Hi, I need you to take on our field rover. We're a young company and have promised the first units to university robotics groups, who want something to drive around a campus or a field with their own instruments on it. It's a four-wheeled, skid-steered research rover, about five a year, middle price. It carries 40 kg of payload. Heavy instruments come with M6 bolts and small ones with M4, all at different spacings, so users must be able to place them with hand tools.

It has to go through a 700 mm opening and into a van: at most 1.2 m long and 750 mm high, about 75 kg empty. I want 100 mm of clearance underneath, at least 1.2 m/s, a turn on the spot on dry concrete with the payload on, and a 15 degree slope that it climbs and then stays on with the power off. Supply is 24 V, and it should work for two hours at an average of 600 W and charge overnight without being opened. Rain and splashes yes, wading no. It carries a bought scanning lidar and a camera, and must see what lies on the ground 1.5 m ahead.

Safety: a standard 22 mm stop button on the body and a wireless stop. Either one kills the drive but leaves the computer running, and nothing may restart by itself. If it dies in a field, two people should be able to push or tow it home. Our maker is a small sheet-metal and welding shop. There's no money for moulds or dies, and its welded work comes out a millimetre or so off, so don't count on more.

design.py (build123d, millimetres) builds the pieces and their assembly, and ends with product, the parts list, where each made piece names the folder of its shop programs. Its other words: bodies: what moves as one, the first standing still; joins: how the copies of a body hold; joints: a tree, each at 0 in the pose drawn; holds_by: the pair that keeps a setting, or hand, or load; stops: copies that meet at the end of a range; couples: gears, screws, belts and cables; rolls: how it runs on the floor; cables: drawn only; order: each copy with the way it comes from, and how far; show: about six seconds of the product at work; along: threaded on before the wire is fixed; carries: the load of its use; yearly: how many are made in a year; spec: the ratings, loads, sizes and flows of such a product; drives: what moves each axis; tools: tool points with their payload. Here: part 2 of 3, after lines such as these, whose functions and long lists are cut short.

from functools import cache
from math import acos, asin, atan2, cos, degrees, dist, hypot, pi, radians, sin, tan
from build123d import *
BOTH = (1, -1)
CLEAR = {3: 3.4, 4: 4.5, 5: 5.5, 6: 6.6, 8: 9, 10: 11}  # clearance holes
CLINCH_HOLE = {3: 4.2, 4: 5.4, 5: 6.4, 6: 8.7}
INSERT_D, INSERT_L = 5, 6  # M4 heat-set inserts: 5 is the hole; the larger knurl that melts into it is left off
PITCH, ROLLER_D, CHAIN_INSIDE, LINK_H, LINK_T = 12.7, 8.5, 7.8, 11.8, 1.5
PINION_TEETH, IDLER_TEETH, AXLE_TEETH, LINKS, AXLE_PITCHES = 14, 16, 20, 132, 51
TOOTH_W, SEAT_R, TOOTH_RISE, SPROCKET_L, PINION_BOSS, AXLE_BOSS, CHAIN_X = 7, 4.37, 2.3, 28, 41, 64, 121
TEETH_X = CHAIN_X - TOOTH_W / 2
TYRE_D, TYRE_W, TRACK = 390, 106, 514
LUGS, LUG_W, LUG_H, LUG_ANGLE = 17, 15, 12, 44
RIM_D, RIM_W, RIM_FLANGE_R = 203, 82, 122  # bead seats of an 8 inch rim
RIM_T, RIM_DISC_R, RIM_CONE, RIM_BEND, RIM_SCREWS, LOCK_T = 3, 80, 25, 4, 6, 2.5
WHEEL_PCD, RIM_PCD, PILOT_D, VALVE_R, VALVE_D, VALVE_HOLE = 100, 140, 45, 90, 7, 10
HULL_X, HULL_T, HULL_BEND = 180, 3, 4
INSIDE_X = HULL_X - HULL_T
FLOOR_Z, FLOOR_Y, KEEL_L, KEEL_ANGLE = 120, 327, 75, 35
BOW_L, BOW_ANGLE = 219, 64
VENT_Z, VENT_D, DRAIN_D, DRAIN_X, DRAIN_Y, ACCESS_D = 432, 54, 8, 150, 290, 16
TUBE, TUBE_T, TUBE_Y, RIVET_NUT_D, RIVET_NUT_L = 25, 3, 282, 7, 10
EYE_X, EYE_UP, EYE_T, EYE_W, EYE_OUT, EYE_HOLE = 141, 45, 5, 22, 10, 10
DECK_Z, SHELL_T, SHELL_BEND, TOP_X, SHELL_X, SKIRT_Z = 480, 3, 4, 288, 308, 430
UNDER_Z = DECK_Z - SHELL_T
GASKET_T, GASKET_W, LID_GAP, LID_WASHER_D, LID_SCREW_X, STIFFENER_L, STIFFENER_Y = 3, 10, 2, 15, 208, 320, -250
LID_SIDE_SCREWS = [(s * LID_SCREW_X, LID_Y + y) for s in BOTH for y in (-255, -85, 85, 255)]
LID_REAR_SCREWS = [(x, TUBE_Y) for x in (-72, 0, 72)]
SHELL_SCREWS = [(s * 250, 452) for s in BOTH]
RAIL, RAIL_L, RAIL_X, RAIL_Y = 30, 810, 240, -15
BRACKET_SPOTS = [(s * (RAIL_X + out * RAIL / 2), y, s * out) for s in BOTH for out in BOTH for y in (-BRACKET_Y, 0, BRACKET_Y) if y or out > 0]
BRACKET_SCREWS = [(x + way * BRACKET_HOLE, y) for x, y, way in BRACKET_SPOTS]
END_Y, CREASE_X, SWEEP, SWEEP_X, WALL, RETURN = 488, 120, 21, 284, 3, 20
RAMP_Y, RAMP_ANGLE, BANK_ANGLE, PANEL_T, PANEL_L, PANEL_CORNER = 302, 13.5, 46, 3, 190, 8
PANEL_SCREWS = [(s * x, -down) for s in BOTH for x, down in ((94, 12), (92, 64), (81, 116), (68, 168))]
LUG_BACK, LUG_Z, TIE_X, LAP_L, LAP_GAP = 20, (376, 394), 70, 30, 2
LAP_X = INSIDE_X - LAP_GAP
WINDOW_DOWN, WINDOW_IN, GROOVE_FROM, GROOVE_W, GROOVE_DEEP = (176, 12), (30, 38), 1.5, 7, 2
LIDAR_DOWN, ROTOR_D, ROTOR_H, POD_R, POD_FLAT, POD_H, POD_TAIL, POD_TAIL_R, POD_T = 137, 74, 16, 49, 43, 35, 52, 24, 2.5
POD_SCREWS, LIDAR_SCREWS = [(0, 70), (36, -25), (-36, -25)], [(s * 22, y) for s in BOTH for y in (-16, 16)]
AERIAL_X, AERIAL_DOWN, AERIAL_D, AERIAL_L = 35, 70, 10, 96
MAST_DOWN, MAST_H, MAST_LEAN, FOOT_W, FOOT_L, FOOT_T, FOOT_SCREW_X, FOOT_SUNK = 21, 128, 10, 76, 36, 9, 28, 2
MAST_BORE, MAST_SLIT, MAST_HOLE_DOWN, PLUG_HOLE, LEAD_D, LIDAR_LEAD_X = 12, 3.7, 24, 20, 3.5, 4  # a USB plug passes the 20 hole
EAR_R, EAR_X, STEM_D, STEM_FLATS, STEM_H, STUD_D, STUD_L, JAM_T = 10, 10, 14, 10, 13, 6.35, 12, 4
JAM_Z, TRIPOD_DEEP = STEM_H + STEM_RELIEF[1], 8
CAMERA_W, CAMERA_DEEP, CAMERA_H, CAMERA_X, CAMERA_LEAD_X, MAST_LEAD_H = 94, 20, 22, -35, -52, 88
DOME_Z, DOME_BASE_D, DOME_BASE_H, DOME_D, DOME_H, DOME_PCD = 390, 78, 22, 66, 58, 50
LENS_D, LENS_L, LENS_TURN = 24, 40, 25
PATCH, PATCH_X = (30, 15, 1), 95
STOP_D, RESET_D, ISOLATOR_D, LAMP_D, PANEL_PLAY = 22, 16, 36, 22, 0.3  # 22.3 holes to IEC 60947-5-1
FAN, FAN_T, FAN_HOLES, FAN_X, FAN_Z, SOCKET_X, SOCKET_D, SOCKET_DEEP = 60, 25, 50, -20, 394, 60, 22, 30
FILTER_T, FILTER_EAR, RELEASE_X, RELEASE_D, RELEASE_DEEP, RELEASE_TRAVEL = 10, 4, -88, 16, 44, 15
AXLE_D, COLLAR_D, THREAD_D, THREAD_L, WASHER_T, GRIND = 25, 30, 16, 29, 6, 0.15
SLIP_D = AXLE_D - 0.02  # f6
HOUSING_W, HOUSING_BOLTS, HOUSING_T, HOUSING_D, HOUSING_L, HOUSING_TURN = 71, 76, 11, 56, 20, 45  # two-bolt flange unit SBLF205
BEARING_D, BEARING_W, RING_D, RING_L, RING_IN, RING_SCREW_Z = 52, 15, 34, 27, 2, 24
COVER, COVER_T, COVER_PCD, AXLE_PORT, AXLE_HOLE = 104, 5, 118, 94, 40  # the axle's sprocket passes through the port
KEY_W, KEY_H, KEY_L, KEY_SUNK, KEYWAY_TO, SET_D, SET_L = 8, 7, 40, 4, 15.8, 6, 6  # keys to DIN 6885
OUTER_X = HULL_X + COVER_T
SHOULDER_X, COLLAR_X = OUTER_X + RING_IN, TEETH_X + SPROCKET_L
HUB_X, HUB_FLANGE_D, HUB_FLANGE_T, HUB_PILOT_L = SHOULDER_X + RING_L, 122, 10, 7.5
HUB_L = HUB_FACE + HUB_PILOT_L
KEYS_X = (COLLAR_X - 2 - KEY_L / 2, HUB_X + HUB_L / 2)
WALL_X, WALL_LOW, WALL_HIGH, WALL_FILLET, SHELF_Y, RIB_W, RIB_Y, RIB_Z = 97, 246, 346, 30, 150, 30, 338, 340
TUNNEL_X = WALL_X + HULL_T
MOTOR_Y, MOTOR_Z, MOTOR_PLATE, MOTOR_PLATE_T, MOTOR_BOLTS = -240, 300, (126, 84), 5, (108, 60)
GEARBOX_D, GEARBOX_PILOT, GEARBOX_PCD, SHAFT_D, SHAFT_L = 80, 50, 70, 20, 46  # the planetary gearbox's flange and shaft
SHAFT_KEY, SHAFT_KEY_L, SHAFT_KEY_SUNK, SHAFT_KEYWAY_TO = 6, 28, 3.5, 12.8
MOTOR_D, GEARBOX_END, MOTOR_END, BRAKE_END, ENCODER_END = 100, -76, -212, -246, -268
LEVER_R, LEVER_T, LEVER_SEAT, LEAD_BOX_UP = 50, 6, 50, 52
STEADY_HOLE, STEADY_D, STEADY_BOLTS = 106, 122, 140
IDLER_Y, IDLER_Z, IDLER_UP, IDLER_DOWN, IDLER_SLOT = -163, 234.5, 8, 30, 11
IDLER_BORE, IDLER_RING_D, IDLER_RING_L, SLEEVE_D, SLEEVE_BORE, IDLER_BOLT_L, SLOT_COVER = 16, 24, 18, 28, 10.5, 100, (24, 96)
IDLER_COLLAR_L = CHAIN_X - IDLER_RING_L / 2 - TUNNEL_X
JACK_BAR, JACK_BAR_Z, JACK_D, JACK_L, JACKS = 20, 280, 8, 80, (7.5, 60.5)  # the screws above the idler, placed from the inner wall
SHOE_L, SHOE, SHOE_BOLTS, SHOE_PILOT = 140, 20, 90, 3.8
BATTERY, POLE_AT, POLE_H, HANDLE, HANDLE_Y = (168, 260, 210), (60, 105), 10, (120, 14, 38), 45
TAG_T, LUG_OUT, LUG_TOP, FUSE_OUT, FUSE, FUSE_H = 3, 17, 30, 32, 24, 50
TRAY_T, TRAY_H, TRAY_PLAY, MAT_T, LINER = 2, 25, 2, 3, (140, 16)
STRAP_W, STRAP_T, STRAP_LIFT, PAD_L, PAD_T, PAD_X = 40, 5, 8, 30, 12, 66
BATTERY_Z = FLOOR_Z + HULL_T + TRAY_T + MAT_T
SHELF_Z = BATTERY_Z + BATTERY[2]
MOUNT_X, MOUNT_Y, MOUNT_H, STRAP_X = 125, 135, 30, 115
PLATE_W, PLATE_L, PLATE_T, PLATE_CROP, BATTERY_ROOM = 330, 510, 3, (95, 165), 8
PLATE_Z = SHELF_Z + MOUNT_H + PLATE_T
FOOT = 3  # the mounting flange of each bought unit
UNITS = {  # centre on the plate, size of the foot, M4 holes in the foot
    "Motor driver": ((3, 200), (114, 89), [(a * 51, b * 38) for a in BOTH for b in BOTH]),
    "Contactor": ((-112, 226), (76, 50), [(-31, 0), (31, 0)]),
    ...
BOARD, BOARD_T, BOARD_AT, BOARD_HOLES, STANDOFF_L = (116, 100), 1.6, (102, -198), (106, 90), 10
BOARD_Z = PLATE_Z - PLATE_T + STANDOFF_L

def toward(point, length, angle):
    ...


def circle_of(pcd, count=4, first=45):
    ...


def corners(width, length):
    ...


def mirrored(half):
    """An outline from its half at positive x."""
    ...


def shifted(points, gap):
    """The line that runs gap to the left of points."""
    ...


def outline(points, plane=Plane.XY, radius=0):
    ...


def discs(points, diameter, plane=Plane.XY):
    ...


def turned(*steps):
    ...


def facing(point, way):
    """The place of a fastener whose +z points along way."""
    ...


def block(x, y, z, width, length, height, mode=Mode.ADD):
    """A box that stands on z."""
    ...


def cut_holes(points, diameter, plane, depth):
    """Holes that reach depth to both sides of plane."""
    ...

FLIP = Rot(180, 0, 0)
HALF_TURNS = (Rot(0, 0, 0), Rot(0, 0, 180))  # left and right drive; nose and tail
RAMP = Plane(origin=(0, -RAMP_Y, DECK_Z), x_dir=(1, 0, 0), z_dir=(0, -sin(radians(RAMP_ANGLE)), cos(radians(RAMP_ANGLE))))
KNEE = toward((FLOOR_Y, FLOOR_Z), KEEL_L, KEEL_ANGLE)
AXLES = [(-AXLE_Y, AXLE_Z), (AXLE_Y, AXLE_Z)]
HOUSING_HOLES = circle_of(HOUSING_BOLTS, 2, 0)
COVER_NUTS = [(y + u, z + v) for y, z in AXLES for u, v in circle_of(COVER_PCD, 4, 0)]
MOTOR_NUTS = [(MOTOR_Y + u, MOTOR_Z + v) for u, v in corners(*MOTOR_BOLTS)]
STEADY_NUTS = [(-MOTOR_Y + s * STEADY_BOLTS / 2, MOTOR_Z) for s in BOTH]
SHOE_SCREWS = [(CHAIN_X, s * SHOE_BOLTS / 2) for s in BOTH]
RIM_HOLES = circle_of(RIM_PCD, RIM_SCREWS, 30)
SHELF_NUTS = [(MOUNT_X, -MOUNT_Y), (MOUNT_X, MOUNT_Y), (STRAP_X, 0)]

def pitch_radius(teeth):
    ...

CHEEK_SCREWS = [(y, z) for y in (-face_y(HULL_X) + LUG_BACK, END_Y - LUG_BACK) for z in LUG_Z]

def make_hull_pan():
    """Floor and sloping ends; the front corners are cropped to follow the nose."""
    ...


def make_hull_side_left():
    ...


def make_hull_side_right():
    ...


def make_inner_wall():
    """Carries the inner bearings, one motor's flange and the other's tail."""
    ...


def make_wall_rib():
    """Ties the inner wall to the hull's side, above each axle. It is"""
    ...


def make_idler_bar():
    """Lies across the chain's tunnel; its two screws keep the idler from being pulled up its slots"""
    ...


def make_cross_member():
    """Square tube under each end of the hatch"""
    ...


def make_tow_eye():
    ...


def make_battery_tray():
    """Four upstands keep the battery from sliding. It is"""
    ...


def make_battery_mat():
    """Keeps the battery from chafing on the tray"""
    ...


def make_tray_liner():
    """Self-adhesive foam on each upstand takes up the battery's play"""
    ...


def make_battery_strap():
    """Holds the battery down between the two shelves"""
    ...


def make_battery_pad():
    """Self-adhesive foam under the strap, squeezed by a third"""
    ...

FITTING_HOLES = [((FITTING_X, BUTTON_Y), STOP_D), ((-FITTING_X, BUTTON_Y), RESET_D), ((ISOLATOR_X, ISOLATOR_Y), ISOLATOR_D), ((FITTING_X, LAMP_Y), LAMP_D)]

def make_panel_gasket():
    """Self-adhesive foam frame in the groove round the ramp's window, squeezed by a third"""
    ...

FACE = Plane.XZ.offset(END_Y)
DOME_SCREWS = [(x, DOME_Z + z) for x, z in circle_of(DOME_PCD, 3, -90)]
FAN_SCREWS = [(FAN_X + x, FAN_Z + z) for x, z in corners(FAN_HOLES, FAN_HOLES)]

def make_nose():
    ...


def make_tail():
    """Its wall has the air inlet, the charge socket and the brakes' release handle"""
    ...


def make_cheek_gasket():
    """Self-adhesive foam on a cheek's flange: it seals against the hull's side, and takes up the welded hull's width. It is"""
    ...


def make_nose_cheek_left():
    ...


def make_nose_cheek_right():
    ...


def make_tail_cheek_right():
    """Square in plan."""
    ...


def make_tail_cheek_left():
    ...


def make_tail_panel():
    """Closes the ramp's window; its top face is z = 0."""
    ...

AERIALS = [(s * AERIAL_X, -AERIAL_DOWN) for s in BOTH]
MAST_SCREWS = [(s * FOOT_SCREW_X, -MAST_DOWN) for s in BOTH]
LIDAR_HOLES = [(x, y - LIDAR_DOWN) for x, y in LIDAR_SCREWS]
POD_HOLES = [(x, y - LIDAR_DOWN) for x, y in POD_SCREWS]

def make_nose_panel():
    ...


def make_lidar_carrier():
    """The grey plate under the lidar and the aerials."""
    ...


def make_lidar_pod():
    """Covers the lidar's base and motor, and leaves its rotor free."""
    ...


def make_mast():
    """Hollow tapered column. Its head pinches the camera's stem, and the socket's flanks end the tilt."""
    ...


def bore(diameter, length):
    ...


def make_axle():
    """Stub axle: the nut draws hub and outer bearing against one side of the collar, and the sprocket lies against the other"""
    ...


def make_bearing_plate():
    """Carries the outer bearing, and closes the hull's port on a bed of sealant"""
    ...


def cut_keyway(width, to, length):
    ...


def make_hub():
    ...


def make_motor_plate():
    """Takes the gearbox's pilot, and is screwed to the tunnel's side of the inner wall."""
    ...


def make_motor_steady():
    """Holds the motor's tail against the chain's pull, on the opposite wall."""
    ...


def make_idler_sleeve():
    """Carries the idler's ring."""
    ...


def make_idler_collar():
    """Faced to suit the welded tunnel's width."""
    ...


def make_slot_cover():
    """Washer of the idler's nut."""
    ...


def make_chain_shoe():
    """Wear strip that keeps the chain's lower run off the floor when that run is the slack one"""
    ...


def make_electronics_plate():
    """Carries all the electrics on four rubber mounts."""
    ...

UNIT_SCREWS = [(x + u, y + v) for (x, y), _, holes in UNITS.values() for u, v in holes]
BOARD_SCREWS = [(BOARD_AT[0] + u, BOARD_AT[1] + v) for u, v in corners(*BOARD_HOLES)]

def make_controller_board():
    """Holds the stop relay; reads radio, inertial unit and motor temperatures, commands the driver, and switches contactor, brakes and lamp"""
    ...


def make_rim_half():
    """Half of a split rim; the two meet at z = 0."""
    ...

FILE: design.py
def make_tyre():
    """4.00-8 tractor tread; the chevrons lead when it turns about +z. Casing, tube and air are one solid"""
    crown, side, bead, lip = TYRE_D / 2, TYRE_W / 2, RIM_D / 2, RIM_W / 2
    with BuildSketch(Plane.XZ) as casing:
        with BuildLine():
            Polyline((bead, -lip + 4), (bead, lip - 4), (bead + 4, lip - 0.5), (RIM_FLANGE_R - 7, lip), (RIM_FLANGE_R + 3, lip + 6))
            Polyline((bead, -lip + 4), (bead + 4, -lip + 0.5), (RIM_FLANGE_R - 7, -lip), (RIM_FLANGE_R + 3, -lip - 6))
            for s in BOTH:
                ThreePointArc((RIM_FLANGE_R + 3, s * (lip + 6)), (crown - 58, s * side), (crown - 30, s * (side - 15)))
            ThreePointArc((crown - 30, side - 15), (crown - LUG_H, 0), (crown - 30, 15 - side))
        make_face()
    with BuildSketch(Plane.XZ) as tread:
        with BuildLine():
            ThreePointArc((crown - 28, side - 2), (crown, 0), (crown - 28, 2 - side))
            Polyline((crown - 28, side - 2), (crown - 46, side - 2), (crown - 46, 2 - side), (crown - 28, 2 - side))
        make_face()
    lugs = []
    for s in BOTH:
        with BuildPart() as lug:
            start = (30, -s * 6)
            bend = toward(start, 58, s * (90 + LUG_ANGLE))
            spine = [start, bend, toward(bend, 28, s * (75 + LUG_ANGLE))]
            extrude(outline(shifted(spine, LUG_W / 2) + shifted(spine, -LUG_W / 2)[::-1], Plane.YZ.offset(crown - 60)), 65, dir=(1, 0, 0))
            revolve(tread.sketch, Axis.Z, mode=Mode.INTERSECT)
        lugs += [lug.part.rotate(Axis.Z, (k + (s < 0) / 2) * 360 / LUGS, transform=True) for k in range(LUGS)]
    with BuildPart() as tyre:
        revolve(casing.sketch, Axis.Z)
        add(lugs)
    return tyre.part


def make_valve():
    with BuildPart() as valve:
        extrude(discs([(0, 0)], VALVE_D, Plane.YZ.offset(VALVE_R - VALVE_D / 2)), RIM_D / 2)
        extrude(discs([(0, 0)], 2 * VALVE_D, Plane.YZ.offset(RIM_D / 2 - 2)), 4)
        Cylinder(RIM_D / 2, RIM_W, mode=Mode.INTERSECT)
        extrude(discs([(VALVE_R, 0)], VALVE_D - 1), 34)
    return valve.part


def ball_seat():
    """The sphere in which a flange unit's bearing swivels."""
    with BuildPart() as seat:
        with Locations((0, 0, RING_IN + BEARING_W / 2)):
            Sphere(BEARING_D / 2)
        block(0, 0, RING_IN, BEARING_D, BEARING_D, BEARING_W, Mode.INTERSECT)
    return seat.part


def make_bearing_housing():
    """Oval flange with a spherical seat: the bearing lines up on the axle by 2 degrees, whatever welding has done to the walls"""
    ear = 9.5
    lean = degrees(acos((HOUSING_W - 2 * ear) / HOUSING_BOLTS))
    flank = [toward((0, 0), HOUSING_W / 2, lean), toward(HOUSING_HOLES[0], ear, lean)]
    with BuildPart() as housing:
        with BuildSketch():
            Polygon(*mirrored([(x, -y) for x, y in flank] + flank[::-1]), align=None)
            Circle(HOUSING_W / 2)
            add(discs(HOUSING_HOLES, 2 * ear))
        extrude(amount=HOUSING_T)
        revolve(turned((0, 0), (HOUSING_D, 0), (HOUSING_D, HOUSING_L, 2), (0, HOUSING_L)), Axis.Z)
        add(ball_seat(), mode=Mode.SUBTRACT)
        cut_holes([(0, 0)], BEARING_D - 4, Plane.XY, HOUSING_L)
        cut_holes(HOUSING_HOLES, CLEAR[8], Plane.XY, HOUSING_T)
    return housing.part


def make_outer_ring():
    """Balls, cage and triple-lip seals are drawn as part of the outer ring"""
    with BuildPart() as ring:
        add(ball_seat())
        cut_holes([(0, 0)], RING_D + 0.1, Plane.XY, HOUSING_L)
    return ring.part


def make_inner_ring():
    """Its long end has a set screw toward +x."""
    with BuildPart() as ring:
        revolve(turned(*[(d, RING_IN + z, edge) for d, z, edge in bore(RING_D, RING_L) + bore(AXLE_D, RING_L)[::-1]]), Axis.Z)
        extrude(discs([(0, RING_SCREW_Z)], SET_D, Plane.YZ), RING_D, mode=Mode.SUBTRACT)
    return ring.part


def tooth_gap(teeth):
    """The gap toward +x, between the least and the largest form of ISO 606."""
    radius, half_angle, flank = pitch_radius(teeth), (130 - 90 / teeth) / 2, 0.12 * ROLLER_D * (teeth + 2) + 1
    tip, centre = radius + TOOTH_RISE, toward((radius, 0), SEAT_R + flank, 180 - half_angle)
    reach = hypot(*centre)
    seat_end = toward((radius, 0), SEAT_R, 180 - half_angle)
    x, y = toward((0, 0), tip, degrees(atan2(centre[1], centre[0]) - acos((reach ** 2 + tip ** 2 - flank ** 2) / (2 * reach * tip))))
    with BuildSketch() as gap:
        with BuildLine():
            ThreePointArc((seat_end[0], -seat_end[1]), (radius - SEAT_R, 0), seat_end)
            RadiusArc(seat_end, (x, y), -flank)
            RadiusArc((x, -y), (seat_end[0], -seat_end[1]), -flank)
            Polyline((x, y), (x + 3, y), (x + 3, -y), (x, -y))
        make_face()
    return gap.sketch


SET_SCREW_Z = (TOOTH_W + SPROCKET_L) / 2


def make_sprocket(teeth, boss, length, shaft, keyway=()):
    """Stock sprocket with its teeth at z = 0."""
    tip = 2 * (pitch_radius(teeth) + TOOTH_RISE)
    rim = [(boss, TOOTH_W), (tip - 8, TOOTH_W), (tip, TOOTH_W - 1), (tip, 1), (tip - 8, 0)]
    with BuildPart() as wheel:
        revolve(turned((boss, length, 0.5), *rim, *reversed(bore(shaft, length))), Axis.Z)
        with BuildSketch():
            with PolarLocations(0, teeth):
                add(tooth_gap(teeth))
        extrude(amount=TOOTH_W, mode=Mode.SUBTRACT)
        if keyway:
            cut_keyway(*keyway, length)
            extrude(discs([(0, SET_SCREW_Z)], SET_D, Plane.YZ), boss, mode=Mode.SUBTRACT)
    return wheel.part


def chain_run(wheels):
    """Where the rollers lie, and the angle of a seated one on each wheel. The wheels, as (middle, teeth), follow one another
    anticlockwise; negative teeth ride on the chain's back. A roller lies where the chain leaves the first."""
    spans = []
    for (a, first), (b, second) in zip(wheels, wheels[1:] + wheels[:1]):
        r1, r2 = pitch_radius(first), pitch_radius(second)
        side = degrees(atan2(b[1] - a[1], b[0] - a[0]) - asin((r2 - r1) / dist(a, b))) - 90
        spans.append((Vector(toward(a, r1, side)), Vector(toward(b, r2, side)), side))
    points, seated, at = [], [], 0
    for (start, end, arrives), (middle, teeth), (_, _, leaves) in zip(spans, wheels[1:] + wheels[:1], spans[1:] + spans[:1]):
        run, wrap = (end - start).length / PITCH, (leaves - arrives) * teeth / 360 % abs(teeth)
        while len(points) < at + run:
            points.append(start + (end - start) * (len(points) - at) / run)
        while len(points) < min(at + run + wrap, LINKS):
            points.append(Vector(toward(middle, pitch_radius(teeth), arrives + (len(points) - at - run) * 360 / teeth)))
        seated.append(degrees(atan2(points[-1].Y - middle[1], points[-1].X - middle[0])))
        at += run + wrap
    return points, seated


ROLLERS, (_, IDLER_GAP, PINION_GAP, _) = chain_run(
    [(AXLES[0], AXLE_TEETH), (AXLES[1], AXLE_TEETH), ((IDLER_Y, IDLER_Z), -IDLER_TEETH), ((MOTOR_Y, MOTOR_Z), PINION_TEETH)])


def make_chain(points):
    """Drawn taut and as one piece"""
    links = [Location((a + b) / 2, (0, 0, degrees(atan2((b - a).Y, (b - a).X)))) for a, b in zip(points, points[1:] + points[:1])]
    with BuildPart() as chain:
        extrude(discs(points, ROLLER_D), CHAIN_INSIDE / 2, both=True)
        for layer in (0, 1):
            with BuildSketch(*[Plane.XY.offset(s * (CHAIN_INSIDE / 2 + (layer + 0.5) * LINK_T)) for s in BOTH]):
                with Locations(*links[layer::2]):
                    SlotCenterToCenter(PITCH, LINK_H - 0.8 * layer)
            extrude(amount=LINK_T / 2, both=True)
    return chain.part


LEAD_BOX_Z, LEVER_Z, CABLE_STOP = (MOTOR_END + BRAKE_END) / 2, BRAKE_END - LEVER_T / 2, 35


def make_gearmotor():
    """Planetary gearbox, brushed motor, spring brake and encoder in a row."""
    groove = [(LEVER_SEAT, BRAKE_END), (LEVER_SEAT, BRAKE_END - LEVER_T), (LEVER_SEAT + 6, BRAKE_END - LEVER_T)]
    with BuildPart() as case:
        revolve(turned((25.2, 3), (GEARBOX_PILOT, 3, 0.5), (GEARBOX_PILOT, 0), (GEARBOX_D, 0, 1), (GEARBOX_D, GEARBOX_END), (MOTOR_D, GEARBOX_END, 2),
                       (MOTOR_D, MOTOR_END, 2), (GEARBOX_D, MOTOR_END), (GEARBOX_D, BRAKE_END, 1), *groove, (LEVER_SEAT + 6, ENCODER_END, 2),
                       (0, ENCODER_END), (0, -20), (25.2, -20)), Axis.Z)
        block(LEAD_BOX_UP / 2, 0, LEAD_BOX_Z - 14, LEAD_BOX_UP, 28, 28)
        block(CABLE_STOP + 3, -LEVER_R / 2 - 4, LEVER_Z - 6, 6, LEVER_R + 8, 16)  # stop for the release cable's sheath
        cut_holes([(-LEVER_R, LEVER_Z)], 5, Plane.YZ.offset(CABLE_STOP), 6)
        extrude(discs(circle_of(GEARBOX_PCD), 6), -14, mode=Mode.SUBTRACT)
    return case.part


def make_brake_lever():
    """The brake's hand release: turned up, its ball ramp lifts the armature against the springs and opens the release switch"""
    with BuildPart() as lever:
        with BuildSketch():
            Circle(LEVER_SEAT / 2 + 7)
            SlotCenterPoint((0, -LEVER_R / 2), (0, -LEVER_R), 14)
            Circle(LEVER_SEAT / 2 + 0.05, mode=Mode.SUBTRACT)
        extrude(amount=LEVER_T / 2 - 0.05, both=True)
    return lever.part


PINION_Z = TEETH_X - TUNNEL_X
SHAFT_KEY_Z = PINION_Z + SPROCKET_L / 2 - 1


def make_gearmotor_shaft():
    with BuildPart() as shaft:
        revolve(turned((0, SHAFT_L), (SHAFT_D - 0.02, SHAFT_L, 0.5), (SHAFT_D - 0.02, 4), (25, 4), (25, -20), (0, -20)), Axis.Z)
        with BuildSketch(Plane.YZ.offset(SHAFT_D / 2 - SHAFT_KEY_SUNK)):
            with Locations((0, SHAFT_KEY_Z)):
                SlotOverall(SHAFT_KEY_L, SHAFT_KEY, rotation=90)
        extrude(amount=SHAFT_KEY, mode=Mode.SUBTRACT)
    return shaft.part


# ---------------------------------------------------------------- bought: sensors and switches
def make_lidar_base():
    """Frame on four posts, with the rotor's bearing, its motor and the plug."""
    with BuildPart() as base:
        extrude(discs(LIDAR_SCREWS, 7), 16)
        with BuildSketch(Plane.XY.offset(16)):
            Circle(34)
            SlotCenterPoint((0, POD_TAIL / 2), (0, POD_TAIL - 6), 26)
        extrude(amount=6)
        extrude(discs([(0, 0)], 40, Plane.XY.offset(22)), POD_H - 24)
        extrude(discs([(0, POD_TAIL - 6)], 24, Plane.XY.offset(4)), 12)
        block(0, 0, 8, 14, 8, 8)
        extrude(discs(LIDAR_SCREWS, 3), 8, mode=Mode.SUBTRACT)
        cut_holes([(0, 0)], 20.1, Plane.XY.offset(POD_H), 12)
    return base.part


def make_lidar_rotor():
    with BuildPart() as rotor:
        revolve(turned((0, ROTOR_H), (ROTOR_D, ROTOR_H, 1.5), (ROTOR_D, -1), (20, -1), (20, -12), (0, -12)), Axis.Z)
        cut_holes(circle_of(52, 3, -90), 4, Plane.XY.offset(ROTOR_H), 2)
        cut_holes([(s * 13, ROTOR_H / 2) for s in BOTH], 9, Plane.XZ.offset(-ROTOR_D / 2), 6)  # laser and lens
    return rotor.part


def make_camera():
    """Camera bar; the origin is the mouth of its tripod socket."""
    with BuildPart() as camera:
        block(CAMERA_X, 0, 0, CAMERA_W, CAMERA_DEEP, CAMERA_H)
        fillet(camera.edges().filter_by(Axis.Y), 3)
        with BuildSketch(Plane.XZ.offset(CAMERA_DEEP / 2)):
            with Locations((CAMERA_X, CAMERA_H / 2)):
                SlotOverall(60, 14)
        extrude(amount=-0.6, mode=Mode.SUBTRACT)
        cut_holes([(CAMERA_X + x, CAMERA_H / 2) for x in (-20, 0, 20)], 8, Plane.XZ.offset(CAMERA_DEEP / 2), 2)
        revolve(turned((0, 0), (9, 0), (6, -14), (0, -14)).moved(Pos(CAMERA_LEAD_X, 0, 0)), Axis((CAMERA_LEAD_X, 0, 0), (0, 0, 1)))
        cut_holes([(0, 0)], STUD_D, Plane.XY, TRIPOD_DEEP)
    return camera.part


def make_dome_base():
    with BuildPart() as base:
        revolve(turned((0, 0), (DOME_BASE_D, 0), (DOME_BASE_D - 2, DOME_BASE_H, 2), (0, DOME_BASE_H)), Axis.Z)
        extrude(discs(circle_of(DOME_PCD, 3, -90), 4), 8, mode=Mode.SUBTRACT)
    return base.part


def make_dome_glass():
    with BuildPart() as dome:
        Cylinder(DOME_D / 2, DOME_H - DOME_BASE_H, align=(Align.CENTER, Align.CENTER, Align.MIN))
        fillet(dome.edges().sort_by(Axis.Z)[-1], DOME_D / 2 - 2)
        gaze = Plane(origin=(0, 0, 6), z_dir=(-sin(radians(LENS_TURN)), 0, cos(radians(LENS_TURN))))
        extrude(discs([(0, 0)], LENS_D, gaze), LENS_L)  # the lens's barrel
        cut_holes([(0, 0)], LENS_D - 8, gaze.offset(LENS_L), 2)
    return dome.part


def make_aerial():
    with BuildPart() as aerial:
        revolve(turned((0, AERIAL_L), (AERIAL_D - 1, AERIAL_L, 2), (AERIAL_D, 26), (AERIAL_D + 1, 24), (AERIAL_D + 1, 0), (6, 0), (6, -10), (0, -10)), Axis.Z)
    return aerial.part


FITTING_THREAD, STOP_DEEP, ISOLATOR_DEEP, RESET_DEEP = 12, 52, 60, 36  # under the deck


def make_fitting(neck, head, head_h, deep, socket=0):
    """Body of a panel fitting: head above z = 0, threaded neck and contact block below; socket takes its moving part."""
    with BuildPart() as body:
        revolve(turned((0, head_h), (head, head_h, 1), (head, 0), (neck, 0), (neck, -FITTING_THREAD), (neck - 2, -FITTING_THREAD),
                       (neck - 2, -deep, 1), (0, -deep)), Axis.Z)
        if socket:
            cut_holes([(0, 0)], socket + 0.1, Plane.XY.offset(head_h), 14)
            extrude(discs([(0, 0)], socket + 3.1, Plane.XY.offset(head_h - 14)), 7, mode=Mode.SUBTRACT)
    return body.part


STOP_H, STOP_TRAVEL, ISOLATOR_H, RESET_H, LAMP_H = 22, 4, 25, 5, 16


def make_stop_mushroom():
    with BuildPart() as mushroom:
        revolve(turned((0, 17), (20, 16), (30, 13), (32, 9), (30, STOP_TRAVEL), (16, STOP_TRAVEL), (16, -7), (19, -7), (19, -9), (0, -9)), Axis.Z)
    return mushroom.part


def make_isolator_knob():
    with BuildPart() as knob:
        revolve(turned((0, 24), (33, 24, 2), (37, 0), (16, 0), (16, -7.1), (19, -7.1), (19, -12), (0, -12)), Axis.Z)
        cut_holes(circle_of(42, 8), 9, Plane.XY.offset(24), 18)  # finger flutes
    return knob.part


def make_lamp():
    with BuildPart() as lamp:
        add(make_fitting(LAMP_D, 29, LAMP_H, 2 * FITTING_THREAD))
        revolve(turned((0, 52), (7, 52, 2), (9, 44), (20, 38), (21, LAMP_H), (0, LAMP_H)), Axis.Z)
    return lamp.part


def make_ring_nut(thread, across, height=5):
    with BuildPart() as nut:
        revolve(turned(*bore(across, height), (thread, 0), (thread, height)), Axis.Z)
    return nut.part


def make_grommet(hole, sheet, lip=2, leads=None, lead=LEAD_D):
    """Rubber grommet; the sheet's top face is z = 0. With leads it is closed, but for a bore that grips each of them."""
    inside = hole - 2 * lip if leads is None else 0
    with BuildPart() as grommet:
        revolve(turned((inside, 2), (hole + 2 * lip, 2, 1), (hole + 2 * lip, 0), (hole, 0), (hole, -sheet), (hole + lip, -sheet),
                       (hole + lip, -sheet - 2, 1), (inside, -sheet - 2)), Axis.Z)
        if leads:
            cut_holes(leads, lead, Plane.XY, sheet + 2)
    return grommet.part


RELEASE_HEAD, RELEASE_ROD = 4, RELEASE_DEEP - 6


def make_release_body():
    """Guide of the brakes' release handle"""
    with BuildPart() as body:
        add(make_fitting(RELEASE_D, 22, RELEASE_HEAD, RELEASE_DEEP))
        cut_holes([(0, 0)], 8.1, Plane.XY, RELEASE_ROD)
        cut_holes([(s * 2.6, 0) for s in BOTH], 5, Plane.XY.offset(-RELEASE_DEEP), RELEASE_DEEP - RELEASE_ROD)
        extrude(discs([(0, 0)], 11.1, Plane.XY.offset(-RELEASE_ROD)), RELEASE_TRAVEL + 3, mode=Mode.SUBTRACT)
    return body.part


def make_release_handle():
    """Pulled out, it lifts both brakes by two Bowden cables, and a twist locks it there"""
    with BuildPart() as handle:
        revolve(turned((0, 28), (8, 28), (8, 3 - RELEASE_ROD), (11, 3 - RELEASE_ROD), (11, -RELEASE_ROD), (0, -RELEASE_ROD)), Axis.Z)
        extrude(discs([(0, 28)], 12, Plane.XZ), 28, both=True)
    return handle.part


def make_patch_aerial():
    """Sticks inside the nylon wall of nose and tail"""
    with BuildPart() as patch:
        block(0, 0, 0, *PATCH)
    return patch.part


# ---------------------------------------------------------------- bought: electrics
POLE_SPOTS = [(s * POLE_AT[0], POLE_AT[1]) for s in BOTH]


def make_battery():
    """With two carrying handles, and an M8 thread in each pole."""
    with BuildPart() as battery:
        block(0, 0, 0, *BATTERY)
        fillet(battery.edges().filter_by(Axis.Z), 8)
        for s in BOTH:
            with BuildSketch(Plane.XZ.offset(s * HANDLE_Y)):
                with Locations((0, BATTERY[2])):
                    RectangleRounded(HANDLE[0], 2 * HANDLE[2], 16)
                    RectangleRounded(HANDLE[0] - 20, 2 * HANDLE[2] - 16, 8, mode=Mode.SUBTRACT)
            extrude(amount=HANDLE[1] / 2, both=True)
        extrude(discs(POLE_SPOTS, 20, Plane.XY.offset(BATTERY[2])), POLE_H)
        cut_holes(POLE_SPOTS, 8, Plane.XY.offset(BATTERY[2] + POLE_H), 12)
    return battery.part


def make_main_fuse():
    """Terminal fuse: its bar is bolted to the plus pole, and fuse, stud and lugs stand under one boot."""
    with BuildPart() as fuse:
        with BuildSketch():
            SlotCenterPoint((0, -FUSE_OUT / 2), (0, 0), 20)
        extrude(amount=TAG_T)
        with BuildSketch():
            with Locations((0, -FUSE_OUT)):
                RectangleRounded(FUSE, FUSE, 4)
        extrude(amount=FUSE_H)
        cut_holes([(0, 0)], CLEAR[8], Plane.XY, TAG_T)
    return fuse.part


def make_battery_lug():
    """Right-angle lug on the minus pole."""
    with BuildPart() as lug:
        with BuildSketch():
            SlotCenterPoint((0, LUG_OUT / 2), (0, 0), 16)
        extrude(amount=TAG_T)
        extrude(discs([(0, LUG_OUT)], 12), LUG_TOP)
        cut_holes([(0, 0)], CLEAR[8], Plane.XY, TAG_T)
    return lug.part


def make_unit(name, fins=0, ports=()):
    """A boxed unit on its foot, with cooling grooves and terminals on top, and sockets in front."""
    (_, size, holes), body = UNITS[name], BODIES[name]
    with BuildPart() as unit:
        with BuildSketch():
            RectangleRounded(*size, 3)
        extrude(amount=FOOT)
        with BuildSketch():
            RectangleRounded(*body[:2], 3)
        extrude(amount=body[2])
        for k in range(fins):
            block((k - (fins - 1) / 2) * body[0] / (fins + 1), 0, body[2] - 10, 4, body[1] - 36, 10, Mode.SUBTRACT)
        for x, y, d in TERMINALS[name].values():
            extrude(discs([(x, y)], d, Plane.XY.offset(body[2])), TERMINAL_H)
        for x in ports:
            block(x, -body[1] / 2, PORT_Z - 4, 14, 2 * TERMINAL_H, 8)
        cut_holes(holes, CLEAR[4], Plane.XY, FOOT)
    return unit.part


TERMINAL_H, PORT_Z = 5, 24
PORTS = {"tail aerial": -40, "camera": -20, "lidar": 0, "dome": 20, "nose aerial": 40}
BODIES = {"Motor driver": (90, 89, 41), "Contactor": (50, 50, 30), "Bypass diode": (36, 20, 14), "Precharge resistor": (50, 18, 16), "Charge fuse": (20, 36, 20),
          "Ground bar": (24, 72, 14), "Fuse block": (56, 76, 28), "Converter 12 V": (50, 60, 26), "Converter 5 V": (40, 42, 18), "Computer": (106, 110, 48),
          "Stop receiver": (44, 60, 22), "Radio receiver": (26, 38, 14), "Inertial unit": (26, 30, 14)}
TERMINALS = {  # place on the unit's top, and diameter
    "Motor driver": {"+": (-36, 36, 12), "-": (-8, 36, 12), "right A": (22, 39, 9), "right B": (37, 36, 9), "left A": (-36, -36, 9), "left B": (-20, -36, 9),
                     "left encoder": (-4, -36, 7), "control": (16, -36, 7), "right encoder": (34, -36, 7)},
    "Contactor": {"in": (-14, 14, 14), "out": (14, -14, 14), "coil": (14, 16, 7)},
    "Bypass diode": {"cathode": (-10, 0, 9), "anode": (10, 0, 9)},
    "Precharge resistor": {"in": (-20, 0, 5), "out": (20, 0, 5)},
    "Charge fuse": {"battery": (0, -10, 11), "socket": (0, 10, 8)},
    "Ground bar": {"battery": (0, 0, 13), "driver": (0, 26, 13), "block": (0, -26, 9)},
    "Fuse block": {"+": (-18, 30, 11), "-": (18, 30, 9), "12 V": (-18, -30, 7), "5 V": (18, 0, 7), "controller": (18, -30, 7)},
    "Converter 12 V": {"in": (-18, 20, 7), "computer": (16, -20, 7), "fan": (-18, -20, 6)},
    "Converter 5 V": {"in": (-12, 12, 7), "out": (-12, -12, 6)},
    "Computer": {"12 V": (-44, 46, 8), "controller": (44, -46, 8)},
    "Stop receiver": {"plug": (-14, -20, 8), "aerial": (16, -20, 6)},
    "Radio receiver": {"plug": (-6, -12, 6), "aerial": (6, 12, 6)},
    "Inertial unit": {"plug": (4, -8, 6)},
}


def make_fan():
    with BuildPart() as fan:
        with BuildSketch():
            RectangleRounded(FAN, FAN, 4)
            Circle(FAN / 2 - 2, mode=Mode.SUBTRACT)
            Circle(13)
            with PolarLocations(20, 7):
                Rectangle(20, 4, rotation=20)
            with Locations(*corners(FAN_HOLES, FAN_HOLES)):
                Circle(CLEAR[4] / 2, mode=Mode.SUBTRACT)
        extrude(amount=FAN_T)
    return fan.part


def make_fan_filter():
    """Its louvres slope down and outward; +y is up. The filter mat behind them is left out"""
    louvre = [(-2.5, FILTER_T), (2.5, FILTER_T), (7.5, 0), (2.5, 0)]
    with BuildPart() as grille:
        with BuildSketch():
            RectangleRounded(FAN, FAN, 4)
        extrude(amount=FILTER_T)
        with BuildSketch(Plane.YZ):
            with Locations((-2.5, 0)), GridLocations(7, 0, 6, 1):
                Polygon(*louvre[::-1], align=None)
        extrude(amount=FAN_HOLES / 2 - 7, both=True, mode=Mode.SUBTRACT)
        cut_holes(corners(FAN_HOLES, FAN_HOLES), CLEAR[4], Plane.XY, FILTER_T)
        cut_holes(corners(FAN_HOLES, FAN_HOLES), 12, Plane.XY.offset(FILTER_T), FILTER_T - FILTER_EAR)
    return grille.part


def make_rubber_mount():
    """Stud, socket and the rubber between them are one solid"""
    with BuildPart() as mount:
        revolve(turned((0, -10), (6, -10), (6, 0), (20, 0), (20, 3), (17, MOUNT_H / 2), (20, MOUNT_H - 3),
                       (20, MOUNT_H), (6, MOUNT_H), (6, MOUNT_H - 9), (0, MOUNT_H - 9)), Axis.Z)
    return mount.part


# ---------------------------------------------------------------- standard parts
HEX = {4: 7, 6: 10, 8: 13, 10: 16, 16: 24}


def make_screw(kind, d, length):
    """ISO 4762 cap, ISO 7380 button or ISO 4017 hexagon head."""
    shank = [(d, 0), (d, -length, 0.5), (0, -length)]
    with BuildPart() as screw:
        if kind == "hex":
            revolve(turned((0, 0), *shank), Axis.Z)
            with BuildSketch():
                RegularPolygon(HEX[d] / 2, 6, major_radius=False)
            extrude(amount={8: 5.3, 10: 6.4}[d])
        else:
            across, high = ({3: 5.5, 4: 7, 5: 8.5, 6: 10}[d], d) if kind == "cap" else ({6: 10.5, 8: 14}.get(d, 1.9 * d), 0.55 * d)
            head = [(across, high, 0.1 * d)] if kind == "cap" else [(0.8 * d, high), (0.75 * across, 0.65 * high), (across, 0.2 * high)]
            revolve(turned((0, high), *head, (across, 0), *shank), Axis.Z)
            with BuildSketch(Plane.XY.offset(high)):
                RegularPolygon((0.4 if kind == "cap" else 0.31) * d, 6, major_radius=False)
            extrude(amount=-high / 2, mode=Mode.SUBTRACT)
    return screw.part


def make_nut(d, high, collar=0):
    with BuildPart() as nut:
        with BuildSketch():
            RegularPolygon(HEX[d] / 2, 6, major_radius=False)
        extrude(amount=high)
        if collar:
            revolve(turned((0, high), (0.94 * HEX[d], high), (0.8 * HEX[d], high + collar), (0, high + collar)), Axis.Z)
        cut_holes([(0, 0)], d, Plane.XY, high + collar)
    return nut.part


def make_ring(inside, outside, high, z=0):
    with BuildPart() as ring:
        revolve(turned((inside, z), (outside, z), (outside, z + high), (inside, z + high)), Axis.Z)
    return ring.part


def make_clinch_nut(d, across, high):
    with BuildPart() as nut:
        revolve(turned((d, -0.9), (CLINCH_HOLE[d], -0.9), (CLINCH_HOLE[d], 0), (across, 0), (across, high), (d, high)), Axis.Z)
    return nut.part


def make_blind_nut():
    with BuildPart() as nut:
        revolve(turned((4, -0.9), (CLINCH_HOLE[4], -0.9), (CLINCH_HOLE[4], 0), (7.9, 0), (7.9, 3.2), (5.2, 3.2), (5.2, 11.2, 0.5), (0, 11.2), (0, 8), (4, 8)), Axis.Z)
    return nut.part


def make_tapping_screw():
    with BuildPart() as screw:
        revolve(turned((0, 4), (9.1, 4, 1.2), (9.1, 0), (4.8, 0), (4.8, -12.2), (0, -16)), Axis.Z)
    return screw.part


def make_coach_bolt():
    with BuildPart() as bolt:
        revolve(turned((0, 5), (10, 4.3), (18, 2.6), (24, 0.8), (24, 0), (10, 0), (10, -IDLER_BOLT_L, 1), (0, -IDLER_BOLT_L)), Axis.Z)
        block(0, 0, -6, 10.5, 10.5, 6)
    return bolt.part


def make_key(width, high, length):
    """Lies along z, and stands on x = 0."""
    with BuildPart() as key:
        with BuildSketch(Plane.YZ):
            SlotOverall(length, width, rotation=90)
        extrude(amount=high)
    return key.part


def make_set_screw(d=SET_D, length=SET_L):
    with BuildPart() as screw:
        revolve(turned((0, 0), (d, 0), (d, -length, 0.6), (0, -length)), Axis.Z)
        with BuildSketch():
            RegularPolygon(d / 4, 6, major_radius=False)
        extrude(amount=-2, mode=Mode.SUBTRACT)
    return screw.part


def make_slot_nut():
    """M6 nut for slot 8; z = 0 bears under the rail's lips."""
    with BuildPart() as nut:
        extrude(outline(mirrored([(4, -5), (7, -2), (7, 0), (3.9, 0), (3.9, 1.2)]), Plane.XZ), 10, both=True)
        cut_holes([(0, 0)], 6, Plane.XY, 6)
    return nut.part


# ---------------------------------------------------------------- places
def on_axis(x, y, z):
    """A part of the left-hand drive: its z points outboard, its x up."""
    return Location(Plane(origin=(x, y, z), x_dir=(0, 0, 1), z_dir=(1, 0, 0)))


def both_sides(places):
    return [turn * place for turn in HALF_TURNS for place in places]


def on_axles(x, local=(Pos(),), axles=AXLES):
    """In the order front left, rear left, rear right, front right."""
    return both_sides([on_axis(x, *axle) * place for axle in axles for place in local])


def spread(points, z=0, turn=Rot()):
    return [Pos(x, y, z) * turn for x, y in points]

UP, DOWN, LEFT, RIGHT, AHEAD, BEHIND = (0, 0, 1), (0, 0, -1), (1, 0, 0), (-1, 0, 0), (0, -1, 0), (0, 1, 0)
ON_RAMP, ON_FACE, ON_TAIL = Location(RAMP), Location(FACE), HALF_TURNS[1] * Location(FACE)
LID_Z = DECK_Z + LID_GAP
EYE_FOOT = toward(KNEE, EYE_UP, BOW_ANGLE)
UP_THE_BOW = (0, -cos(radians(BOW_ANGLE)), sin(radians(BOW_ANGLE)))
EYE_PLACES = [Location(Plane(origin=(s * EYE_X - EYE_T / 2, -EYE_FOOT[0], EYE_FOOT[1]), x_dir=UP_THE_BOW, z_dir=LEFT)) for s in BOTH]
MOTOR = on_axis(TUNNEL_X, MOTOR_Y, MOTOR_Z)
SHAFT = MOTOR * Rot(0, 0, PINION_GAP - 90)
PINION = SHAFT * Pos(0, 0, PINION_Z)
IDLER = on_axis(TUNNEL_X, IDLER_Y, IDLER_Z)
STEADY = on_axis(-TUNNEL_X - MOTOR_PLATE_T, MOTOR_Y, MOTOR_Z)
SLANT, RADIAL = Rot(0, 0, HOUSING_TURN), Rot(0, 90, 0)
HOUSING_SEATS = on_axles(OUTER_X, [SLANT]) + on_axles(WALL_X, [SLANT * FLIP])  # the outer four, then the inner four
RING_SEATS = on_axles(OUTER_X) + on_axles(WALL_X, [FLIP])
VENTS = both_sides([Location(Plane.YZ) * Pos(0, VENT_Z, HULL_X)])
FILTERS = [ON_TAIL * Pos(FAN_X, FAN_Z, 0), *VENTS]
RELEASE = ON_TAIL * Pos(RELEASE_X, FAN_Z, 0)
POLES = [Pos(x, y, SHELF_Z + POLE_H) for x, y in POLE_SPOTS]  # minus, plus
LINERS = [Location(Plane(origin=(x, y, BATTERY_Z + 2 + LINER[1] / 2), x_dir=(y, x, 0), z_dir=(-x, -y, 0)))
          for x, y in ((BATTERY[0] / 2 + TRAY_PLAY, 0), (0, BATTERY[1] / 2 + TRAY_PLAY))]
STRAP_SCREWS = [(s * STRAP_X, 0) for s in BOTH]
WHEELS = [(s * TRACK / 2, s * y, z) for s in BOTH for y, z in AXLES]
HINGE = RAMP.from_local_coords((0, -MAST_DOWN - MAST_LEAN, MAST_H))
LIDAR = ON_RAMP * Pos(0, -LIDAR_DOWN, PANEL_T)
BRACKETS = [Location(Plane(origin=(x, y, DECK_Z), x_dir=(way, 0, 0), z_dir=(0, -way, 0))) for x, y, way in BRACKET_SPOTS]
RAIL_SIDE = Pos(0, RAIL / 2, 0) * Rot(0, 90, 0)
STOP, RESET, ISOLATOR, LAMP = (Pos(x, y, DECK_Z) for (x, y), _ in FITTING_HOLES)
UNDER_SHELL = Pos(0, 0, -SHELL_T) * FLIP
TIES = both_sides([facing((s * TIE_X, -TUBE_Y - TUBE / 2, UNDER_Z - TUBE / 2), BEHIND) for s in BOTH])
LUG_SEATS = [facing((s * LAP_X, y, z), (s, 0, 0)) for s in BOTH for y, z in CHEEK_SCREWS]
LAPS = [Location(Plane(origin=(s * LAP_X, y, z), x_dir=(0, s, 0), z_dir=(s, 0, 0))) for s in BOTH for y, z in CHEEK_SCREWS[::2]]
PANEL_SEATS = both_sides([ON_RAMP * place for place in spread(PANEL_SCREWS, -PANEL_T)])
MOUNTS = corners(2 * MOUNT_X, 2 * MOUNT_Y)

if __name__ == "__main__":
    clinch_6, clinch_5, insert = make_clinch_nut(6, 11, 4), make_clinch_nut(5, 8.7, 2), make_ring(4, INSERT_D, INSERT_L, -INSERT_L)
    nut_4, nut_6, nut_8, nut_16 = make_nut(4, 3.2, 1.8), make_nut(6, 5.2, 1.8), make_nut(8, 6.8, 2.4), make_nut(16, 14.8, 4.8)
    button_4x8, button_4x10, button_4x16, button_6x10, button_6x16, button_6x20 = (
        make_screw("button", *size) for size in ((4, 8), (4, 10), (4, 16), (6, 10), (6, 16), (6, 20)))
    key, set_screw, nut_22 = make_key(KEY_W, KEY_H, KEY_L), make_set_screw(), make_ring_nut(STOP_D, 28)

    def set_out(piece, places):
        return [place * piece for place in places]

    assembly = Compound(children=[
        Pos() * make_hull_pan(),  # Hull pan-1
        Pos() * make_hull_side_left(),  # Hull side left-1
        Pos() * make_hull_side_right(),  # Hull side right-1
        *set_out(make_inner_wall(), HALF_TURNS),  # Inner wall
        *set_out(make_wall_rib(), both_sides([Pos((INSIDE_X + WALL_X + HULL_T) / 2, s * RIB_Y, RIB_Z) for s in BOTH])),  # Wall rib
        *set_out(make_cross_member(), both_sides([Pos(0, -TUBE_Y, UNDER_Z - TUBE / 2)])),  # Cross member
        *set_out(make_idler_bar(), both_sides([Pos(TUNNEL_X, IDLER_Y, JACK_BAR_Z)])),  # Idler bar
        *set_out(make_tow_eye(), both_sides(EYE_PLACES)),  # Tow eye
        Pos(0, 0, FLOOR_Z + HULL_T) * make_battery_tray(),  # Battery tray-1
        *set_out(clinch_6, both_sides([facing((INSIDE_X, y, z), RIGHT) for y, z in COVER_NUTS])),  # Side nut
        *set_out(clinch_6, both_sides([facing((WALL_X, y, z), RIGHT) for y, z in MOTOR_NUTS + STEADY_NUTS])),  # Wall nut
        *set_out(clinch_6, both_sides(spread(SHELF_NUTS, SHELF_Z - HULL_T, FLIP))),  # Shelf nut
        *set_out(clinch_6, spread(BRACKET_SCREWS, UNDER_Z - HULL_T, FLIP)),  # Flange nut
        *set_out(clinch_5, spread(LID_SIDE_SCREWS, UNDER_Z - HULL_T, FLIP)),  # Lid nut
        *set_out(clinch_5, spread(SHELL_SCREWS, UNDER_Z - HULL_T, FLIP)),  # Shell nut
        *set_out(make_ring(5, RIVET_NUT_D, RIVET_NUT_L, -RIVET_NUT_L), spread(LID_REAR_SCREWS, UNDER_Z)),  # Rivet nut

        *set_out(make_axle(), on_axles(SHOULDER_X)),  # Axle
        *set_out(make_bearing_plate(), on_axles(HULL_X, [SLANT])),  # Bearing plate
        *set_out(button_6x16, on_axles(OUTER_X, spread(circle_of(COVER_PCD, 4, 0)))),  # Plate screw
        *set_out(make_bearing_housing(), HOUSING_SEATS),  # Bearing housing
        *set_out(make_outer_ring(), RING_SEATS),  # Bearing outer ring
        *set_out(make_inner_ring(), RING_SEATS),  # Bearing inner ring
        *set_out(set_screw, [seat * Pos(SLIP_D / 2 + SET_L, 0, RING_SCREW_Z) * RADIAL for seat in RING_SEATS]),  # Ring screw
        *set_out(make_screw("button", 8, 30), [seat * place for k, seat in enumerate(HOUSING_SEATS)
                                               for place in spread(HOUSING_HOLES, -COVER_T if k < 4 else -HULL_T, FLIP)]),  # Housing screw
        *set_out(nut_8, [seat * place for seat in HOUSING_SEATS for place in spread(HOUSING_HOLES, HOUSING_T)]),  # Housing nut
        *set_out(key, [place for x in KEYS_X for place in on_axles(x, [Pos(AXLE_D / 2 - KEY_SUNK, 0, 0)])]),  # Axle key
        *set_out(make_sprocket(AXLE_TEETH, AXLE_BOSS, SPROCKET_L, AXLE_D, (KEY_W, KEYWAY_TO)), on_axles(TEETH_X)),  # Axle sprocket
        *set_out(set_screw, on_axles(TEETH_X, [Pos(AXLE_D / 2 - KEY_SUNK + KEY_H + SET_L, 0, SET_SCREW_Z) * RADIAL])),  # Sprocket screw
        *set_out(make_hub(), on_axles(HUB_X)),  # Hub
        *set_out(make_ring(17, 40, WASHER_T), on_axles(HUB_X + HUB_L)),  # Axle washer
        *set_out(nut_16, on_axles(HUB_X + HUB_L + WASHER_T)),  # Axle nut
        *set_out(make_rim_half(), on_axles(TRACK / 2) + on_axles(TRACK / 2, [FLIP])),  # Rim half
        *set_out(make_tyre(), [on_axis(*wheel) for wheel in WHEELS]),  # Tyre
        *set_out(make_valve(), on_axles(TRACK / 2)),  # Tyre valve
        *set_out(make_screw("cap", 6, 16), on_axles(TRACK / 2 + RIM_T, spread(RIM_HOLES))),  # Rim screw
        *set_out(nut_6, on_axles(TRACK / 2 - RIM_T, spread(RIM_HOLES, 0, FLIP))),  # Rim nut
        *set_out(make_ring(10.7, 21, LOCK_T), on_axles(TRACK / 2 + RIM_T, spread(circle_of(WHEEL_PCD)))),  # Wheel washer
        *set_out(make_screw("hex", 10, 20), on_axles(TRACK / 2 + RIM_T + LOCK_T, spread(circle_of(WHEEL_PCD)))),  # Wheel bolt

        *set_out(make_gearmotor(), both_sides([MOTOR])),  # Gearmotor
        *set_out(make_gearmotor_shaft(), both_sides([SHAFT])),  # Gearmotor shaft
        *set_out(make_brake_lever(), both_sides([MOTOR * Pos(0, 0, LEVER_Z)])),  # Brake lever
        *set_out(make_motor_plate(), both_sides([MOTOR])),  # Motor plate
        *set_out(button_6x16, both_sides([MOTOR * place for place in spread(circle_of(GEARBOX_PCD), MOTOR_PLATE_T)])),  # Gearbox screw
        *set_out(make_key(SHAFT_KEY, SHAFT_KEY, SHAFT_KEY_L), both_sides([SHAFT * Pos(SHAFT_D / 2 - SHAFT_KEY_SUNK, 0, SHAFT_KEY_Z)])),  # Motor key
        *set_out(make_sprocket(PINION_TEETH, PINION_BOSS, SPROCKET_L, SHAFT_D, (SHAFT_KEY, SHAFT_KEYWAY_TO)), both_sides([PINION])),  # Motor sprocket
        *set_out(set_screw, both_sides([PINION * Pos(SHAFT_D / 2 - SHAFT_KEY_SUNK + SHAFT_KEY + SET_L, 0, SET_SCREW_Z) * RADIAL])),  # Set screw
        *set_out(button_6x16, both_sides([facing((TUNNEL_X + MOTOR_PLATE_T, y, z), LEFT) for y, z in MOTOR_NUTS])),  # Motor screw
        *set_out(make_motor_steady(), both_sides([STEADY])),  # Motor steady
        *set_out(make_grommet(STEADY_HOLE, MOTOR_PLATE_T, 3), both_sides([STEADY * Pos(0, 0, MOTOR_PLATE_T)])),  # Steady grommet
        *set_out(make_screw("cap", 6, 16), both_sides([facing((TUNNEL_X + MOTOR_PLATE_T, y, z), LEFT) for y, z in STEADY_NUTS])),  # Steady screw
        *set_out(make_grommet(ACCESS_D, HULL_T, leads=()), both_sides([facing((HULL_X, y, z), LEFT) for y, z in MOTOR_NUTS + STEADY_NUTS])),  # Access plug
        *set_out(make_idler_sleeve(), both_sides([IDLER])),  # Idler sleeve
        *set_out(make_idler_collar(), both_sides([IDLER])),  # Idler collar
        *set_out(make_ring(IDLER_BORE, IDLER_RING_D, IDLER_RING_L), both_sides([IDLER * Pos(0, 0, IDLER_COLLAR_L)])),  # Idler ring
        *set_out(make_sprocket(IDLER_TEETH, 46, 10, IDLER_RING_D + 0.1), both_sides([IDLER * Pos(0, 0, PINION_Z) * Rot(0, 0, IDLER_GAP - 90)])),  # Idler sprocket
        *set_out(make_coach_bolt(), both_sides([IDLER * Pos(0, 0, -HULL_T) * FLIP])),  # Idler bolt
        *set_out(make_slot_cover(), both_sides([on_axis(HULL_X, IDLER_Y, IDLER_Z)])),  # Slot cover
        *set_out(make_nut(10, 8.4, 3), both_sides([on_axis(HULL_X + HULL_T, IDLER_Y, IDLER_Z)])),  # Idler nut
        *set_out(make_set_screw(JACK_D, JACK_L), both_sides(spread([(TUNNEL_X + x, IDLER_Y) for x in JACKS], IDLER_Z + SLEEVE_D / 2 + JACK_L))),  # Idler screw
        *set_out(make_chain(ROLLERS), both_sides([Location(Plane.YZ) * Pos(0, 0, CHAIN_X)])),  # Long chain
        *set_out(make_chain_shoe(), both_sides([Pos(CHAIN_X, 0, FLOOR_Z + HULL_T + SHOE / 2) * Rot(0, 0, 90)])),  # Chain shoe
        *set_out(make_tapping_screw(), both_sides(spread(SHOE_SCREWS, FLOOR_Z, FLIP))),  # Shoe screw

        Pos(0, 0, FLOOR_Z + HULL_T + TRAY_T) * make_battery_mat(),  # Battery mat-1
        *set_out(make_tray_liner(), both_sides(LINERS)),  # Tray liner
        Pos(0, 0, BATTERY_Z) * make_battery(),  # Battery-1
        POLES[0] * make_battery_lug(),  # Battery lug-1
        POLES[1] * make_main_fuse(),  # Main fuse-1
        *set_out(make_screw("hex", 8, 12), [pole * Pos(0, 0, TAG_T) for pole in POLES]),  # Pole screw
        *set_out(make_ring(6.4, 16, STRAP_LIFT), spread(STRAP_SCREWS, SHELF_Z)),  # Strap spacer
        *set_out(make_battery_pad(), spread([(s * PAD_X, 0) for s in BOTH], SHELF_Z)),  # Battery pad
        Pos(0, 0, SHELF_Z + STRAP_LIFT) * make_battery_strap(),  # Battery strap-1
        *set_out(button_6x20, spread(STRAP_SCREWS, SHELF_Z + STRAP_LIFT + STRAP_T)),  # Strap screw
        *set_out(make_rubber_mount(), spread(MOUNTS, SHELF_Z)),  # Rubber mount
        Pos(0, 0, PLATE_Z) * make_electronics_plate(),  # Electronics plate-1
        *set_out(button_6x10, spread(MOUNTS, PLATE_Z)),  # Mount screw
        Pos(*UNITS["Motor driver"][0], PLATE_Z) * make_unit("Motor driver", 9),  # Motor driver-1
        Pos(*UNITS["Contactor"][0], PLATE_Z) * make_unit("Contactor"),  # Contactor-1
        Pos(*UNITS["Bypass diode"][0], PLATE_Z) * make_unit("Bypass diode"),  # Bypass diode-1
        Pos(*UNITS["Precharge resistor"][0], PLATE_Z) * make_unit("Precharge resistor"),  # Precharge resistor-1
        Pos(*UNITS["Charge fuse"][0], PLATE_Z) * make_unit("Charge fuse"),  # Charge fuse-1
        Pos(*UNITS["Ground bar"][0], PLATE_Z) * make_unit("Ground bar"),  # Ground bar-1
        Pos(*UNITS["Fuse block"][0], PLATE_Z) * make_unit("Fuse block"),  # Fuse block-1
        Pos(*UNITS["Converter 12 V"][0], PLATE_Z) * make_unit("Converter 12 V"),  # Converter 12 V-1
        Pos(*UNITS["Converter 5 V"][0], PLATE_Z) * make_unit("Converter 5 V"),  # Converter 5 V-1
        Pos(*UNITS["Computer"][0], PLATE_Z) * make_unit("Computer", 11, PORTS.values()),  # Computer-1
        Pos(*UNITS["Stop receiver"][0], PLATE_Z) * make_unit("Stop receiver"),  # Stop receiver-1
        Pos(*UNITS["Radio receiver"][0], PLATE_Z) * make_unit("Radio receiver"),  # Radio receiver-1
        Pos(*UNITS["Inertial unit"][0], PLATE_Z) * make_unit("Inertial unit"),  # Inertial unit-1
        *set_out(make_clinch_nut(4, 7.9, 2), spread(UNIT_SCREWS, PLATE_Z - PLATE_T, FLIP)),  # Unit nut
        *set_out(button_4x10, spread(UNIT_SCREWS, PLATE_Z + FOOT)),  # Unit screw
        *set_out(make_ring(3, CLINCH_HOLE[3], STANDOFF_L), spread(BOARD_SCREWS, PLATE_Z - PLATE_T)),  # Standoff
        Pos(*BOARD_AT, BOARD_Z) * make_controller_board(),  # Controller board-1
        *set_out(make_screw("button", 3, 6), spread(BOARD_SCREWS, BOARD_Z + BOARD_T)),  # Board screw

        Pos() * make_nose(),  # Nose-1
        Pos() * make_nose_cheek_left(),  # Nose cheek left-1
        Pos() * make_nose_cheek_right(),  # Nose cheek right-1
        HALF_TURNS[1] * make_tail(),  # Tail-1
        HALF_TURNS[1] * make_tail_cheek_left(),  # Tail cheek left-1
        HALF_TURNS[1] * make_tail_cheek_right(),  # Tail cheek right-1
        *set_out(insert, TIES),  # Tie insert
        *set_out(make_screw("cap", 4, 30), [place * Pos(0, 0, TUBE) for place in TIES]),  # Tie screw
        *set_out(insert, LUG_SEATS),  # Cheek insert
        *set_out(make_cheek_gasket(), LAPS),  # Cheek gasket
        *set_out(button_4x10, [place * Pos(0, 0, LAP_GAP + HULL_T) for place in LUG_SEATS]),  # Cheek screw
        *set_out(insert, PANEL_SEATS),  # Panel insert
        *set_out(button_4x8, [place * Pos(0, 0, PANEL_T) for place in PANEL_SEATS]),  # Panel screw
        *set_out(make_panel_gasket(), both_sides([ON_RAMP * Pos(0, 0, -PANEL_T - GROOVE_DEEP)])),  # Panel gasket
        ON_RAMP * make_nose_panel(),  # Nose panel-1
        HALF_TURNS[1] * ON_RAMP * make_tail_panel(),  # Tail panel-1
        ON_FACE * Pos(0, DOME_Z, 0) * make_dome_base(),  # Dome camera-1
        ON_FACE * Pos(0, DOME_Z, DOME_BASE_H) * make_dome_glass(),  # Dome glass-1
        *set_out(button_4x10, [ON_FACE * place for place in spread(DOME_SCREWS, -WALL, FLIP)]),  # Dome screw
        *set_out(make_patch_aerial(), both_sides([ON_FACE * Pos(PATCH_X, DOME_Z, -WALL) * FLIP])),  # Patch aerial
        *set_out(make_fan_filter(), FILTERS),  # Fan filter
        ON_TAIL * Pos(FAN_X, FAN_Z, -WALL - FAN_T) * make_fan(),  # Fan-1
        *set_out(make_screw("button", 4, 40), [ON_TAIL * place for place in spread(FAN_SCREWS, FILTER_EAR)]),  # Fan screw
        *set_out(nut_4, [ON_TAIL * place for place in spread(FAN_SCREWS, -WALL - FAN_T, FLIP)]),  # Fan nut
        *set_out(button_4x16, [vent * place for vent in VENTS for place in spread(corners(FAN_HOLES, FAN_HOLES), FILTER_EAR)]),  # Vent screw
        *set_out(nut_4, [vent * place for vent in VENTS for place in spread(corners(FAN_HOLES, FAN_HOLES), -HULL_T, FLIP)]),  # Vent nut
        RELEASE * make_release_body(),  # Release body-1
        RELEASE * make_release_handle(),  # Release handle-1
        ON_TAIL * Pos(SOCKET_X, FAN_Z, 0) * make_fitting(SOCKET_D, 30, 6, SOCKET_DEEP, 14),  # Charge socket-1

        ON_RAMP * make_lidar_carrier(),  # Lidar carrier-1
        LIDAR * make_grommet(PLUG_HOLE, 2 * PANEL_T, leads=[(s * LIDAR_LEAD_X, 0) for s in BOTH]),  # Lidar grommet-1
        LIDAR * make_lidar_base(),  # Lidar base-1
        LIDAR * Pos(0, 0, POD_H) * make_lidar_rotor(),  # Lidar rotor-1
        *set_out(make_screw("button", 3, 12), [ON_RAMP * place for place in spread(LIDAR_HOLES, -PANEL_T, FLIP)]),  # Lidar screw
        LIDAR * make_lidar_pod(),  # Lidar pod-1
        *set_out(insert, [LIDAR * place for place in spread(POD_SCREWS, 0, FLIP)]),  # Pod insert
        *set_out(make_screw("button", 4, 12), [ON_RAMP * place for place in spread(POD_HOLES, -PANEL_T, FLIP)]),  # Pod screw
        *set_out(make_aerial(), [ON_RAMP * place for place in spread(AERIALS, PANEL_T)]),  # Aerial
        *set_out(make_nut(6, 3), [ON_RAMP * place for place in spread(AERIALS, -PANEL_T, FLIP)]),  # Aerial nut
        ON_RAMP * Pos(0, -MAST_DOWN, 0) * make_mast(),  # Mast-1
        ON_RAMP * Pos(0, -MAST_HOLE_DOWN, 0) * make_grommet(PLUG_HOLE, PANEL_T, leads=[(0, 0)]),  # Mast grommet-1
        *set_out(button_4x16, [ON_RAMP * place for place in spread(MAST_SCREWS, FOOT_T - FOOT_SUNK)]),  # Mast screw
